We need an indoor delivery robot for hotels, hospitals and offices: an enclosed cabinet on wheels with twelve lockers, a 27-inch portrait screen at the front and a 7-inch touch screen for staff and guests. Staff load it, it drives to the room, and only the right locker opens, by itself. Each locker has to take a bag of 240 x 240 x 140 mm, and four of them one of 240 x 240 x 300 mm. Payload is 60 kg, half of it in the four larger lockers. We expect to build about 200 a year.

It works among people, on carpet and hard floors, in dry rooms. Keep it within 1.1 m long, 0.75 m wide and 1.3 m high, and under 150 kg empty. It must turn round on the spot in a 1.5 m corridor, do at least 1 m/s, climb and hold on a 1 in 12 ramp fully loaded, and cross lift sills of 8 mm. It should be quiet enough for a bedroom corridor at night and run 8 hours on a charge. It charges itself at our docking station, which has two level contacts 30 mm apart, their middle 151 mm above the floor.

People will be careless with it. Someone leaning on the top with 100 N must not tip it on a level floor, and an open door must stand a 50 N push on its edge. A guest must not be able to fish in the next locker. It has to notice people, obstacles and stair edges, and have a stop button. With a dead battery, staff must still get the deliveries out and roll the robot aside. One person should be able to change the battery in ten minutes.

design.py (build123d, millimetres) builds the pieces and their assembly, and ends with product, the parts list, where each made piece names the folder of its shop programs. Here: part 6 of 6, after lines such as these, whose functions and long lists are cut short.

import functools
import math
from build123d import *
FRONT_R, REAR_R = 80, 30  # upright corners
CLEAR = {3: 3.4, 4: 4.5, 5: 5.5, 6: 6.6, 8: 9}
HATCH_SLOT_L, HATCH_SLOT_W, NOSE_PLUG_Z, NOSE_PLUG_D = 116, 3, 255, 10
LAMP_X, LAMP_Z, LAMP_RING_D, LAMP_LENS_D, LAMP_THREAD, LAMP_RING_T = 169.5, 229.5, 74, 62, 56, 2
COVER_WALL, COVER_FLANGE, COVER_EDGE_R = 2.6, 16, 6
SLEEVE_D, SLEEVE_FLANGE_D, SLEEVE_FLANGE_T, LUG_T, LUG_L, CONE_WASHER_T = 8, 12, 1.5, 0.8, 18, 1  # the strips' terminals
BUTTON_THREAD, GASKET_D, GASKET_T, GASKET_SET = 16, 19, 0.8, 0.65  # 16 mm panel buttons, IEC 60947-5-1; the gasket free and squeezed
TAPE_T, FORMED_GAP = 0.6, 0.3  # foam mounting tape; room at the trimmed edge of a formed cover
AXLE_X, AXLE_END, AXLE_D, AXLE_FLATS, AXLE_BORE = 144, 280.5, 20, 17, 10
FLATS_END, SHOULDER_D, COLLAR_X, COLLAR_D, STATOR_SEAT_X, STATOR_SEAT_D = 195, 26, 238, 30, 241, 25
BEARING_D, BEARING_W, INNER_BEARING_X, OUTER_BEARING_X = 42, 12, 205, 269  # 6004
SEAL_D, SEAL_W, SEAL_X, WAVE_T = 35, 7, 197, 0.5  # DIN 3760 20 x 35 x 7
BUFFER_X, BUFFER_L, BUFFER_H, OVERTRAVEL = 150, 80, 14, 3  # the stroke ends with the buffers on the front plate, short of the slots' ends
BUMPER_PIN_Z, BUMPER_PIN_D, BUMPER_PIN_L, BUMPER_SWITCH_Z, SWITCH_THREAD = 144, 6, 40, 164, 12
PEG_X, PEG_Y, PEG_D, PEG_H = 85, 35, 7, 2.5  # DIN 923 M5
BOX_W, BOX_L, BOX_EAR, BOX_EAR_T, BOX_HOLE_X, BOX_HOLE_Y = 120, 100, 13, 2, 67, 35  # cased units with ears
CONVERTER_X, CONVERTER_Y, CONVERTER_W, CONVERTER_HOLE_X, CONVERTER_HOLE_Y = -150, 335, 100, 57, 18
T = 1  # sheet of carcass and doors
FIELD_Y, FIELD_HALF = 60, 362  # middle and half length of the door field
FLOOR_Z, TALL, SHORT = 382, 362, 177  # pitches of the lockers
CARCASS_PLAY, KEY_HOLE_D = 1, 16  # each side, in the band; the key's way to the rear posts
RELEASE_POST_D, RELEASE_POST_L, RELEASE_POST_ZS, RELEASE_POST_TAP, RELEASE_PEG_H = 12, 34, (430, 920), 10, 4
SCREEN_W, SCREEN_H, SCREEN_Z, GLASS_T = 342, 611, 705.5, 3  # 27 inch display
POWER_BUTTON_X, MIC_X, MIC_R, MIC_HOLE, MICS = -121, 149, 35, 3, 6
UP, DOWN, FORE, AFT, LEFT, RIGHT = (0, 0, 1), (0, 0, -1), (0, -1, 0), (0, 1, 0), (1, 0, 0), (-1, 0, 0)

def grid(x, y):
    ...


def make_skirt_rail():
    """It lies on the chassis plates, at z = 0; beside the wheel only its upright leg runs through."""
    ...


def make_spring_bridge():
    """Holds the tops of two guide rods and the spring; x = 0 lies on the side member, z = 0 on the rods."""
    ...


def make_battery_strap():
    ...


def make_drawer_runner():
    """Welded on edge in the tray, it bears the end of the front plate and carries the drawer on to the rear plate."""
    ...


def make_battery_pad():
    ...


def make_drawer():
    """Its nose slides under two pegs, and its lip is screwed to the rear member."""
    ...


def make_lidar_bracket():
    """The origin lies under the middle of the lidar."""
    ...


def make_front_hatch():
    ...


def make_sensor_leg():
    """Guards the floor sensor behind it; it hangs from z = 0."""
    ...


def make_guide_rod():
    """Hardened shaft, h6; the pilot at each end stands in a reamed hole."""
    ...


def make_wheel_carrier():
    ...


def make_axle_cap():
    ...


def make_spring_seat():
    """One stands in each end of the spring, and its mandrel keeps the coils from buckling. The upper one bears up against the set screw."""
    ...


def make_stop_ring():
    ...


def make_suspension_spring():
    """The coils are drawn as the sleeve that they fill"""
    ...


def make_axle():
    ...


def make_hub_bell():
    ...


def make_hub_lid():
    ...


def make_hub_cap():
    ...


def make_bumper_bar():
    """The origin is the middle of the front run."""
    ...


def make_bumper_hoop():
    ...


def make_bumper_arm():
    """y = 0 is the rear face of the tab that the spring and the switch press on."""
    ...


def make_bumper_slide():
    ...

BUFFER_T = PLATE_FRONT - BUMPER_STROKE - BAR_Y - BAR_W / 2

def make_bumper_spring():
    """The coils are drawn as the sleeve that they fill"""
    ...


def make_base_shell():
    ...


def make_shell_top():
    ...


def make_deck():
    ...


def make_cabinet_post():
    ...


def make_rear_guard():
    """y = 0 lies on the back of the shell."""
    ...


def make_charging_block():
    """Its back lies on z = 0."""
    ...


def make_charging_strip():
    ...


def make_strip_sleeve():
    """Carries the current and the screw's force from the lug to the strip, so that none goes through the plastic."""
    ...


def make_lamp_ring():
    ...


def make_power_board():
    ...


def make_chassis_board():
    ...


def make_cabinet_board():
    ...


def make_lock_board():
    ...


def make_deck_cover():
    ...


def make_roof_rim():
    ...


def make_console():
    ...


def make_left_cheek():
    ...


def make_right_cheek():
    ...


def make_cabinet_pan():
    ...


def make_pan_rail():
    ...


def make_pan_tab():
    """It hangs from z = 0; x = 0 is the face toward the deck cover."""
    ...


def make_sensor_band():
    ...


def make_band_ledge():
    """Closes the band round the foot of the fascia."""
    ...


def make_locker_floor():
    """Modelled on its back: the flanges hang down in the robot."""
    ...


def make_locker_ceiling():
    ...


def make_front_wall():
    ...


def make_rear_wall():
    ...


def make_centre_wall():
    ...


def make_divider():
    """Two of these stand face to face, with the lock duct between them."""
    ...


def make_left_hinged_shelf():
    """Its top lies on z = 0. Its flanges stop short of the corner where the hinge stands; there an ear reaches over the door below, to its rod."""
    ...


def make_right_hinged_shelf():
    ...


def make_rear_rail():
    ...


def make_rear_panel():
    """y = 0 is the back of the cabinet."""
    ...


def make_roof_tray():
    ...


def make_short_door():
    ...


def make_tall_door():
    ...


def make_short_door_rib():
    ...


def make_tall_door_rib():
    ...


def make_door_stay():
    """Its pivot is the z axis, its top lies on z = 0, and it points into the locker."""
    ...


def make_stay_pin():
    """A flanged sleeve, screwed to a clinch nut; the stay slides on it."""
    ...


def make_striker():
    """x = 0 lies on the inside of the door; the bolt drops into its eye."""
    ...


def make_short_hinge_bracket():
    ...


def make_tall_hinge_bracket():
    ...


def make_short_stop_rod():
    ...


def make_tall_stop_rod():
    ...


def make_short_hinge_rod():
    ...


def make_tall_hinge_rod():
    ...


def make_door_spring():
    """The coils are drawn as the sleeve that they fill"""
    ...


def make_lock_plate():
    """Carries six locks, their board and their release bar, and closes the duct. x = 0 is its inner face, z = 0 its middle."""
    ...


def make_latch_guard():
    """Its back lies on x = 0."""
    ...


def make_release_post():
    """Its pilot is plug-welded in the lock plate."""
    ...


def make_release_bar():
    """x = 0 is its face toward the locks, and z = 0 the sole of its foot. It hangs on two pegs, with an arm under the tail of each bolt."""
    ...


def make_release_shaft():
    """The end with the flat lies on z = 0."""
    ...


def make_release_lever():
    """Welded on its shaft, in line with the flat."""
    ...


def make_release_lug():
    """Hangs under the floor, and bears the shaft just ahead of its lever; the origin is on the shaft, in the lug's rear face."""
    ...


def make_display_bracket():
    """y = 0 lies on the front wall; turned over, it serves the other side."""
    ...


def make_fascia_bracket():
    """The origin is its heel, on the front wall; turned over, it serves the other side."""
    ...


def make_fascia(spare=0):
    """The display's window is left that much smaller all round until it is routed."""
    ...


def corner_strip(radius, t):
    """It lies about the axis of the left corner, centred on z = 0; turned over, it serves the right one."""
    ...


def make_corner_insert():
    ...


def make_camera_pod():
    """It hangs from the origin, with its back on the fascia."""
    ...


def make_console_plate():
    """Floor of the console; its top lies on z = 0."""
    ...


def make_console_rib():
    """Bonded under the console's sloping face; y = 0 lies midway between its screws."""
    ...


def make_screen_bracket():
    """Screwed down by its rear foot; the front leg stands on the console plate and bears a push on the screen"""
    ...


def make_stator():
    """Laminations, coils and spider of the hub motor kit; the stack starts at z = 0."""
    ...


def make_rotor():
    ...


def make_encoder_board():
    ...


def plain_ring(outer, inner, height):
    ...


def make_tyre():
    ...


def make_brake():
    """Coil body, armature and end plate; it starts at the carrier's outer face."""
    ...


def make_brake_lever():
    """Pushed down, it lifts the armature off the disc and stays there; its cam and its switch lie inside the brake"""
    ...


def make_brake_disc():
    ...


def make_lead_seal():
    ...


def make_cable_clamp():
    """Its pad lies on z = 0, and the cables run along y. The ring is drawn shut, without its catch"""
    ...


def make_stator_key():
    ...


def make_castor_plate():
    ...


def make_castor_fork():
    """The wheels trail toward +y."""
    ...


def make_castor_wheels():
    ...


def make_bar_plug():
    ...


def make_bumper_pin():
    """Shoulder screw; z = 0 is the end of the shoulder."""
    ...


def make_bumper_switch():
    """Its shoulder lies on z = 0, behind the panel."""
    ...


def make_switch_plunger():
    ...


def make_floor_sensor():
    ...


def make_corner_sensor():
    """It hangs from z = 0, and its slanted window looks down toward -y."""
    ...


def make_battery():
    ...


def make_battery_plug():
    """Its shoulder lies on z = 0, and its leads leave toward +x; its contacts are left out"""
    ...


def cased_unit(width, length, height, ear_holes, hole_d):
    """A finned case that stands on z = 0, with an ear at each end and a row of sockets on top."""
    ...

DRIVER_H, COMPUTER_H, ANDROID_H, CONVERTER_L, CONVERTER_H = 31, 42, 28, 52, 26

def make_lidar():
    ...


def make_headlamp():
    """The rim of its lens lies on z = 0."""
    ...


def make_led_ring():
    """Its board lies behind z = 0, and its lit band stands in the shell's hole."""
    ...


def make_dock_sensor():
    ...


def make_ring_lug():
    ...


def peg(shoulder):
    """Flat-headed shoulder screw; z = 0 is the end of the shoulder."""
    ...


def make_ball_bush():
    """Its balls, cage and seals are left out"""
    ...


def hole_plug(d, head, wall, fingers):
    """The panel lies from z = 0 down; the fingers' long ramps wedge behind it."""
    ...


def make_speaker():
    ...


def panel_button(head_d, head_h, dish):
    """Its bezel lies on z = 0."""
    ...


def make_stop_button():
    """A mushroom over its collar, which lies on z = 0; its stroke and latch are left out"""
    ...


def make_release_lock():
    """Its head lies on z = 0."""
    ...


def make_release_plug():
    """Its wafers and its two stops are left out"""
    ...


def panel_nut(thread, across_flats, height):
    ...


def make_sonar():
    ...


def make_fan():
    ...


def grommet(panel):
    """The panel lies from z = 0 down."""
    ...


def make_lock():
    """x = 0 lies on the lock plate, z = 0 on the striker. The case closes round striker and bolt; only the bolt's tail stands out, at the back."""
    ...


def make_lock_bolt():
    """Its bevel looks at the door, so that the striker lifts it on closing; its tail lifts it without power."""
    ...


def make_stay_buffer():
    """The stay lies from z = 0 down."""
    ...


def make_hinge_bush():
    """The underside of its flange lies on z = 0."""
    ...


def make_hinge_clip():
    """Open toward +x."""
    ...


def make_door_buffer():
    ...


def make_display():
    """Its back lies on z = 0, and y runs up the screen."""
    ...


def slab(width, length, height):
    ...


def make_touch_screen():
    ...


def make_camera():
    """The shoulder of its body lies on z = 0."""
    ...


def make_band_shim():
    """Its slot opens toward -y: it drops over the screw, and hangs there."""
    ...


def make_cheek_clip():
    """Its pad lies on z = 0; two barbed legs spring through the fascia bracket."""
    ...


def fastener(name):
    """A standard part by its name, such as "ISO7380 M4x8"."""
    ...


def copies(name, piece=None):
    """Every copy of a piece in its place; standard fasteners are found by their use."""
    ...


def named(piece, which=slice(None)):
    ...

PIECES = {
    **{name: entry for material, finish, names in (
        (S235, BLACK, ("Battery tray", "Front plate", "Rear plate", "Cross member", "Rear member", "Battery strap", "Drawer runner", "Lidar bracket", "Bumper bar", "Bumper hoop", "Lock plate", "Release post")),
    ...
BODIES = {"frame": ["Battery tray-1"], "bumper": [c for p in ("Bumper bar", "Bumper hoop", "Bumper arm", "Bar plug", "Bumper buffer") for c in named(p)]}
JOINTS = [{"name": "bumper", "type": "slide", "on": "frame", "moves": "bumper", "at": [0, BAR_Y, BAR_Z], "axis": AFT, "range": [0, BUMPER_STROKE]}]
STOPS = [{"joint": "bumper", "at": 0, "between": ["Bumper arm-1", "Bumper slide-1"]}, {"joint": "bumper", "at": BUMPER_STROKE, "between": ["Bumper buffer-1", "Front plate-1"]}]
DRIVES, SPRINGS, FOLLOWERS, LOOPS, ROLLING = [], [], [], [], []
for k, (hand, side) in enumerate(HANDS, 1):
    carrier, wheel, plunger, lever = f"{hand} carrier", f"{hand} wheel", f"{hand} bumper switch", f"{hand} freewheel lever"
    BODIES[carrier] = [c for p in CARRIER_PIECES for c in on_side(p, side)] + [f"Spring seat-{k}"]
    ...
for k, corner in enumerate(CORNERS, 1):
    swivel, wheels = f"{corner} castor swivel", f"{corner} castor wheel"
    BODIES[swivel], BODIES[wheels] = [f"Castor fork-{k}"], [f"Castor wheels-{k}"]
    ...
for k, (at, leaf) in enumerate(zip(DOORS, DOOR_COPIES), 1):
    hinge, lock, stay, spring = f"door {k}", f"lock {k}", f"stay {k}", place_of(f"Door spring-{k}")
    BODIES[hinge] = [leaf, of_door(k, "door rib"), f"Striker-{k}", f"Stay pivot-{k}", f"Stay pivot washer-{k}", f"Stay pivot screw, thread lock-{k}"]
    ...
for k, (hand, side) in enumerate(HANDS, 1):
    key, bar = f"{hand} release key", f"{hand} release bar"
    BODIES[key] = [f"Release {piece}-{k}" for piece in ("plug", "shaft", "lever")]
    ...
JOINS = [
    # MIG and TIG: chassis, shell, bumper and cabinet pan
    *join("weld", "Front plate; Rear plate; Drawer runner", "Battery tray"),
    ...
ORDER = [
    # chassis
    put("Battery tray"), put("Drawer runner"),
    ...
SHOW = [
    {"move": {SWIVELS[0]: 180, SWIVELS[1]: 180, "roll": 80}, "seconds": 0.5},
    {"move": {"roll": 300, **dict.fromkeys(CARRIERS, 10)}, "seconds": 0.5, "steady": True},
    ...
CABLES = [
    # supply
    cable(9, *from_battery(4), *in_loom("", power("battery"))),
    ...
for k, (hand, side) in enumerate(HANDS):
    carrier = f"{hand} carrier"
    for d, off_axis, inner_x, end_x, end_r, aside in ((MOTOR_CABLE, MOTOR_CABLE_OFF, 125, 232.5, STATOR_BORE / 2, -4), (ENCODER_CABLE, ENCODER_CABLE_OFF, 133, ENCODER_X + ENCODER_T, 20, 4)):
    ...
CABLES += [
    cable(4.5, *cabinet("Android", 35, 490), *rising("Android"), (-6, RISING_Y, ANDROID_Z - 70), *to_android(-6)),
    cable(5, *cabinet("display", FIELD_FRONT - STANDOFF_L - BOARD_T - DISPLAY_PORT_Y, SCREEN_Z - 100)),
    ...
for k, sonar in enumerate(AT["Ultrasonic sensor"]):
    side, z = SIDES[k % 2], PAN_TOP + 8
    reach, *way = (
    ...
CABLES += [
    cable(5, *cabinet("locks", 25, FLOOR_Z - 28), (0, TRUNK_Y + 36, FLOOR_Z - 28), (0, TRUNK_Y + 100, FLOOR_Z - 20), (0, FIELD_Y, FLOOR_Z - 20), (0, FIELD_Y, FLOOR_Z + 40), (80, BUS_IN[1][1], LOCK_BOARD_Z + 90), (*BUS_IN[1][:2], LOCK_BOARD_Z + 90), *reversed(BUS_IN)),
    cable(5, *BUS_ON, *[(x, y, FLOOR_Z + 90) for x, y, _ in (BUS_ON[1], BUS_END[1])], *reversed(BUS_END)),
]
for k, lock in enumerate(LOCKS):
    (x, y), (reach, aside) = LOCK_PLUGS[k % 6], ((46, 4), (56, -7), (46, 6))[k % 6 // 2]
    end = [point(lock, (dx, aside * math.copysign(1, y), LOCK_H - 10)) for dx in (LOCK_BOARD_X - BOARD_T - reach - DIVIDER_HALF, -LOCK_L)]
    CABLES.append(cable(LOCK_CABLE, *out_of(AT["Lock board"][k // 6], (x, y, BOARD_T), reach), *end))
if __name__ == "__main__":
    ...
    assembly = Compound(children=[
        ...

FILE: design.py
        *copies("Skirt rail", make_skirt_rail()),  # Skirt rail
        *copies("Skirt rail screw, thread lock"),  # Skirt rail screw, thread lock
        *copies("Castor plate", make_castor_plate()),  # Castor plate
        *copies("Castor fork", make_castor_fork()),  # Castor fork
        *copies("Castor wheels", make_castor_wheels()),  # Castor wheels

        *copies("Castor screw, thread lock"),  # Castor screw, thread lock
        *copies("Guide rod", make_guide_rod()),  # Guide rod
        *copies("Rod washer", fastener("ISO7093 M5")),  # Rod washer
        *copies("Rod foot screw, thread lock"),  # Rod foot screw, thread lock
        *copies("Stop ring", make_stop_ring()),  # Stop ring
        *copies("Wheel carrier", make_wheel_carrier()),  # Wheel carrier
        *copies("Carrier bush", make_ball_bush()),  # Carrier bush
        *copies("Suspension spring", make_suspension_spring()),  # Suspension spring
        *copies("Spring seat", make_spring_seat()),  # Spring seat
        *copies("Spring bridge", make_spring_bridge()),  # Spring bridge
        *copies("Bridge nut"),  # Bridge nut
        *copies("Rod head screw, thread lock"),  # Rod head screw, thread lock
        *copies("Bridge screw, thread lock"),  # Bridge screw, thread lock
        *copies("Adjuster clinch nut"),  # Adjuster clinch nut
        *copies("Adjuster screw"),  # Adjuster screw
        *copies("Adjuster lock nut"),  # Adjuster lock nut
        *copies("Axle cap", make_axle_cap()),  # Axle cap
        *copies("Axle cap screw, thread lock"),  # Axle cap screw, thread lock
        *copies("Axle", make_axle()),  # Axle
        *copies("Lead seal", make_lead_seal()),  # Lead seal
        *copies("Stator key", make_stator_key()),  # Stator key
        *copies("Motor stator", make_stator()),  # Motor stator
        *copies("Encoder board", make_encoder_board()),  # Encoder board
        *copies("Encoder screw"),  # Encoder screw
        *copies("Bearing inner ring", plain_ring(27, AXLE_D, BEARING_W)),  # Bearing inner ring
        *copies("Bearing outer ring", plain_ring(BEARING_D, 27.6, BEARING_W)),  # Bearing outer ring
        *copies("Hub bell", make_hub_bell()),  # Hub bell
        *copies("Motor rotor", make_rotor()),  # Motor rotor
        *copies("Hub cap", make_hub_cap()),  # Hub cap
        *copies("Hub cap screw"),  # Hub cap screw
        *copies("Tyre", make_tyre()),  # Tyre
        *copies("Hub lid", make_hub_lid()),  # Hub lid
        *copies("Hub lid screw, thread lock"),  # Hub lid screw, thread lock
        *copies("Wave washer", plain_ring(SHOULDER_D, AXLE_D + 0.4, WAVE_T)),  # Wave washer
        *copies("Hub seal", plain_ring(SEAL_D, AXLE_D, SEAL_W)),  # Hub seal
        *copies("Encoder magnet", plain_ring(52, 44, 4)),  # Encoder magnet
        *copies("Brake", make_brake()),  # Brake
        *copies("Brake disc", make_brake_disc()),  # Brake disc
        *copies("Brake lever", make_brake_lever()),  # Brake lever
        *copies("Bumper bar", make_bumper_bar()),  # Bumper bar
        *copies("Bumper hoop", make_bumper_hoop()),  # Bumper hoop
        *copies("Bumper arm", make_bumper_arm()),  # Bumper arm
        *copies("Bar plug", make_bar_plug()),  # Bar plug
        *copies("Bumper buffer", slab(BUFFER_L, BUFFER_H, BUFFER_T)),  # Bumper buffer
        *copies("Bumper slide", make_bumper_slide()),  # Bumper slide
        *copies("Slide washer", fastener("ISO7093 M5")),  # Slide washer
        *copies("Slide screw, nylon patch"),  # Slide screw, nylon patch
        *copies("Bumper pin washer", fastener("ISO7093 M5")),  # Bumper pin washer
        *copies("Bumper spring", make_bumper_spring()),  # Bumper spring
        *copies("Bumper pin", make_bumper_pin()),  # Bumper pin
        *copies("Bumper switch", make_bumper_switch()),  # Bumper switch
        *copies("Switch plunger", make_switch_plunger()),  # Switch plunger
        *copies("Switch nut", panel_nut(SWITCH_THREAD, 14, 3)),  # Switch nut
        *copies("Front hatch", make_front_hatch()),  # Front hatch
        *copies("Hatch nut"),  # Hatch nut
        *copies("Hatch screw"),  # Hatch screw
        *copies("Sensor leg", make_sensor_leg()),  # Sensor leg
        *copies("Floor sensor", make_floor_sensor()),  # Floor sensor
        *copies("Leg screw"),  # Leg screw
        *copies("Corner floor sensor", make_corner_sensor()),  # Corner floor sensor
        *copies("Corner sensor screw, nylon patch"),  # Corner sensor screw, nylon patch
        *copies("Drawer runner", make_drawer_runner()),  # Drawer runner
        *copies("Drawer peg, thread lock", peg(PEG_H)),  # Drawer peg, thread lock
        *copies("Drawer", make_drawer()),  # Drawer
        *copies("Drawer nut"),  # Drawer nut
        *copies("Drawer screw"),  # Drawer screw
        *copies("Battery", make_battery()),  # Battery
        *copies("Battery plug", make_battery_plug()),  # Battery plug
        *copies("Battery pad", make_battery_pad()),  # Battery pad
        *copies("Battery strap", make_battery_strap()),  # Battery strap
        *copies("Strap stud"),  # Strap stud
        *copies("Strap nut"),  # Strap nut
        *copies("Motor driver", cased_unit(BOX_W, BOX_L, DRIVER_H, grid(BOX_HOLE_X, BOX_HOLE_Y), CLEAR[4])),  # Motor driver
        *copies("Navigation computer", cased_unit(BOX_W, BOX_L, COMPUTER_H, grid(BOX_HOLE_X, BOX_HOLE_Y), CLEAR[4])),  # Navigation computer
        *copies("Case screw, thread lock"),  # Case screw, thread lock
        *copies("Tray standoff"),  # Tray standoff
        *copies("Power board", make_power_board()),  # Power board
        *copies("Chassis board", make_chassis_board()),  # Chassis board
        *copies("Base board screw"),  # Base board screw
        *copies("Converter", cased_unit(CONVERTER_W, CONVERTER_L, CONVERTER_H, grid(CONVERTER_HOLE_X, CONVERTER_HOLE_Y), CLEAR[3])),  # Converter
        *copies("Converter screw"),  # Converter screw
        *copies("Lidar bracket", make_lidar_bracket()),  # Lidar bracket
        *copies("Lidar", make_lidar()),  # Lidar
        *copies("Lidar screw"),  # Lidar screw
        *copies("Lidar bracket screw"),  # Lidar bracket screw
        *copies("Cable clamp", make_cable_clamp()),  # Cable clamp
        *copies("Base shell", make_base_shell()),  # Base shell
        *copies("Shell top", make_shell_top()),  # Shell top
        *copies("Lamp ring", make_lamp_ring()),  # Lamp ring
        *copies("Headlamp", make_headlamp()),  # Headlamp
        *copies("LED ring", make_led_ring()),  # LED ring
        *copies("Lamp nut", panel_nut(LAMP_THREAD, 66, 10)),  # Lamp nut
        *copies("Speaker", make_speaker()),  # Speaker
        *copies("Nose plug", hole_plug(NOSE_PLUG_D, 13, 1.05, 4)),  # Nose plug
        *copies("Rear guard", make_rear_guard()),  # Rear guard
        *copies("Guard screw"),  # Guard screw
        *copies("Charging block", make_charging_block()),  # Charging block
        *copies("Charging block nut"),  # Charging block nut
        *copies("Charging block screw"),  # Charging block screw
        *copies("Charging strip", make_charging_strip()),  # Charging strip
        *copies("Strip sleeve", make_strip_sleeve()),  # Strip sleeve
        *copies("Ring lug", make_ring_lug()),  # Ring lug
        *copies("Strip washer", plain_ring(9, 4.3, CONE_WASHER_T)),  # Strip washer
        *copies("Strip screw, nylon patch"),  # Strip screw, nylon patch
        *copies("Dock sensor", make_dock_sensor()),  # Dock sensor
        *copies("Dock sensor nut", panel_nut(SWITCH_THREAD, 14, 3)),  # Dock sensor nut
        *copies("Main switch", panel_button(22, 8.4, 0.5)),  # Main switch
        *copies("Brake release button", panel_button(20, 1.2, 0.7)),  # Brake release button
        *copies("Button gasket", plain_ring(GASKET_D, BUTTON_THREAD, GASKET_T)),  # Button gasket
        *copies("Button nut", panel_nut(BUTTON_THREAD, 19, 3)),  # Button nut
        *copies("Deck", make_deck()),  # Deck
        *copies("Deck screw"),  # Deck screw
        *copies("Cabinet post", make_cabinet_post()),  # Cabinet post
        *copies("Post foot screw, thread lock"),  # Post foot screw, thread lock
        *copies("Cover nut"),  # Cover nut
        *copies("Deck cover", make_deck_cover()),  # Deck cover
        *copies("Cover screw"),  # Cover screw
        *copies("Cover grommet", grommet(COVER_WALL)),  # Cover grommet
        *copies("Cabinet pan", make_cabinet_pan()),  # Cabinet pan
        *copies("Pan rail", make_pan_rail()),  # Pan rail
        *copies("Pan tab", make_pan_tab()),  # Pan tab
        *copies("Sensor band", make_sensor_band()),  # Sensor band
        *copies("Band ledge", make_band_ledge()),  # Band ledge
        *copies("Pan stud"),  # Pan stud
        *copies("Post head screw, thread lock"),  # Post head screw, thread lock
        *copies("Fan", make_fan()),  # Fan
        *copies("Fan screw"),  # Fan screw
        *copies("Ultrasonic sensor", make_sonar()),  # Ultrasonic sensor
        *copies("Locker floor", make_locker_floor()),  # Locker floor
        *copies("Floor grommet", grommet(T)),  # Floor grommet
        *copies("Floor plug", hole_plug(KEY_HOLE_D, 20, 1.14, 6)),  # Floor plug
        *copies("Band nut"),  # Band nut
        *copies("Band shim", make_band_shim()),  # Band shim
        *copies("Band screw"),  # Band screw
        *copies("Centre wall", make_centre_wall()),  # Centre wall
        *copies("Divider", make_divider()),  # Divider
        *copies("Lock plate nut"),  # Lock plate nut
        *copies("Left hinged shelf", make_left_hinged_shelf()),  # Left hinged shelf
        *copies("Right hinged shelf", make_right_hinged_shelf()),  # Right hinged shelf
        *copies("Front wall", make_front_wall()),  # Front wall
        *copies("Rear wall", make_rear_wall()),  # Rear wall
        *copies("Foot nut"),  # Foot nut
        *copies("Locker ceiling", make_locker_ceiling()),  # Locker ceiling
        *copies("Roof standoff"),  # Roof standoff
        *copies("Rear rail", make_rear_rail()),  # Rear rail
        *copies("Rear panel nut"),  # Rear panel nut
        *copies("Rear panel", make_rear_panel()),  # Rear panel
        *copies("Rear panel screw"),  # Rear panel screw
        *copies("Release lock", make_release_lock()),  # Release lock
        *copies("Release plug", make_release_plug()),  # Release plug
        *copies("Release lock nut", panel_nut(BUTTON_THREAD, 19, 3)),  # Release lock nut
        *copies("Release shaft", make_release_shaft()),  # Release shaft
        *copies("Release lever", make_release_lever()),  # Release lever
        *copies("Release lug", make_release_lug()),  # Release lug
        *copies("Release post", make_release_post()),  # Release post
        *copies("Release peg, thread lock", peg(RELEASE_PEG_H)),  # Release peg, thread lock
        *copies("Release bar", make_release_bar()),  # Release bar
        *copies("Roof tray", make_roof_tray()),  # Roof tray
        *copies("Roof rim", make_roof_rim()),  # Roof rim
        *copies("Roof screw"),  # Roof screw
        *copies("Lock plate", make_lock_plate()),  # Lock plate
        *copies("Latch guard", make_latch_guard()),  # Latch guard
        *copies("Lock plate screw"),  # Lock plate screw
        *copies("Lock", make_lock()),  # Lock
        *copies("Lock bolt", make_lock_bolt()),  # Lock bolt
        *copies("Lock screw"),  # Lock screw
        *copies("Lock board standoff"),  # Lock board standoff
        *copies("Lock board", make_lock_board()),  # Lock board
        *copies("Lock board screw"),  # Lock board screw
        *copies("Door buffer", make_door_buffer()),  # Door buffer
        *copies("Short door", make_short_door()),  # Short door
        *copies("Tall door", make_tall_door()),  # Tall door
        *copies("Short door rib", make_short_door_rib()),  # Short door rib
        *copies("Tall door rib", make_tall_door_rib()),  # Tall door rib
        *copies("Striker", make_striker()),  # Striker
        *copies("Hinge bush", make_hinge_bush()),  # Hinge bush
        *copies("Door spring", make_door_spring()),  # Door spring
        *copies("Short hinge bracket", make_short_hinge_bracket()),  # Short hinge bracket
        *copies("Tall hinge bracket", make_tall_hinge_bracket()),  # Tall hinge bracket
        *copies("Short stop rod", make_short_stop_rod()),  # Short stop rod
        *copies("Tall stop rod", make_tall_stop_rod()),  # Tall stop rod
        *copies("Short hinge rod", make_short_hinge_rod()),  # Short hinge rod
        *copies("Tall hinge rod", make_tall_hinge_rod()),  # Tall hinge rod
        *copies("Hinge clip", make_hinge_clip()),  # Hinge clip
        *copies("Hinge nut"),  # Hinge nut
        *copies("Hinge screw, nylon patch"),  # Hinge screw, nylon patch
        *copies("Door stay", make_door_stay()),  # Door stay
        *copies("Stay buffer", make_stay_buffer()),  # Stay buffer
        *copies("Stay pivot"),  # Stay pivot
        *copies("Stay pivot washer"),  # Stay pivot washer
        *copies("Stay pivot screw, thread lock"),  # Stay pivot screw, thread lock
        *copies("Stay nut"),  # Stay nut
        *copies("Stay pin", make_stay_pin()),  # Stay pin
        *copies("Stay pin screw, thread lock"),  # Stay pin screw, thread lock
        *copies("Display bracket", make_display_bracket()),  # Display bracket
        *copies("Fascia bracket", make_fascia_bracket()),  # Fascia bracket
        *copies("Display nut"),  # Display nut
        *copies("Display screw"),  # Display screw
        *copies("Main display", make_display()),  # Main display
        *copies("Cover glass", slab(SCREEN_W, SCREEN_H, GLASS_T)),  # Cover glass
        *copies("Android standoff"),  # Android standoff
        *copies("Android computer", cased_unit(BOX_W, BOX_L, ANDROID_H, grid(BOX_HOLE_X, BOX_HOLE_Y), CLEAR[3])),  # Android computer
        *copies("Android screw"),  # Android screw
        *copies("Cabinet board standoff"),  # Cabinet board standoff
        *copies("Cabinet board", make_cabinet_board()),  # Cabinet board
        *copies("Cabinet board screw"),  # Cabinet board screw
        *copies("Fascia", make_fascia()),  # Fascia
        *copies("Fascia nut"),  # Fascia nut
        *copies("Fascia screw, nylon patch"),  # Fascia screw, nylon patch
        *copies("Camera pod", make_camera_pod()),  # Camera pod
        *copies("Pod insert"),  # Pod insert
        *copies("Pod screw"),  # Pod screw
        *copies("Depth camera", make_camera()),  # Depth camera
        *copies("Left cheek", make_left_cheek()),  # Left cheek
        *copies("Right cheek", make_right_cheek()),  # Right cheek
        *copies("Mounting tape", corner_strip(FRONT_R, TAPE_T)),  # Mounting tape
        *copies("Corner insert", make_corner_insert()),  # Corner insert
        *copies("Cheek clip", make_cheek_clip()),  # Cheek clip
        *copies("Emergency stop button", make_stop_button()),  # Emergency stop button
        *copies("Console", make_console()),  # Console
        *copies("Console plate", make_console_plate()),  # Console plate
        *copies("Console nut"),  # Console nut
        *copies("Console screw"),  # Console screw
        *copies("Console rib", make_console_rib()),  # Console rib
        *copies("Rib insert"),  # Rib insert
        *copies("Rib screw"),  # Rib screw
        *copies("Screen bracket", make_screen_bracket()),  # Screen bracket
        *copies("Screen bracket nut"),  # Screen bracket nut
        *copies("Screen bracket screw"),  # Screen bracket screw
        *copies("Control screen", make_touch_screen()),  # Control screen
        *copies("Control screen screw"),  # Control screen screw
        *copies("Power button", panel_button(20, 1.2, 0.7)),  # Power button
        *copies("Microphone ring", plain_ring(2 * MIC_R + 12, 0, 5)),  # Microphone ring
        *copies("Antenna", slab(12, 60, 1)),  # Antenna
    ])

    product = {
        "name": "Hantewin D10 delivery robot with twelve lockers",
        "yearly": 200,
        "pieces": PIECES,
        "bodies": BODIES,
        "joins": JOINS,
        "joints": JOINTS,
        "stops": STOPS,
        "loops": LOOPS,
        "followers": FOLLOWERS,
        "springs": SPRINGS,
        "drives": DRIVES,
        "rolls": {"along": FORE, "wheels": ROLLING},
        "tools": [{"on": "Locker floor-1", "at": [0, FIELD_Y, FLOOR_Z], "payload_kg": 60}],
        "carries": [{"on": ["Locker floor-1"], "newtons": 300}, {"on": named("Left hinged shelf") + named("Right hinged shelf"), "newtons": 300}],
        "cables": CABLES,
        "order": ORDER,
        "show": SHOW,
        # It takes 85 W standing and 195 W under way; the mean is for driving two fifths of the time.
        "spec": {"size": [660, 987, 1168], "grams": 120000, "volts": 25.6, "watts": 130, "run_hours": 8},
    }
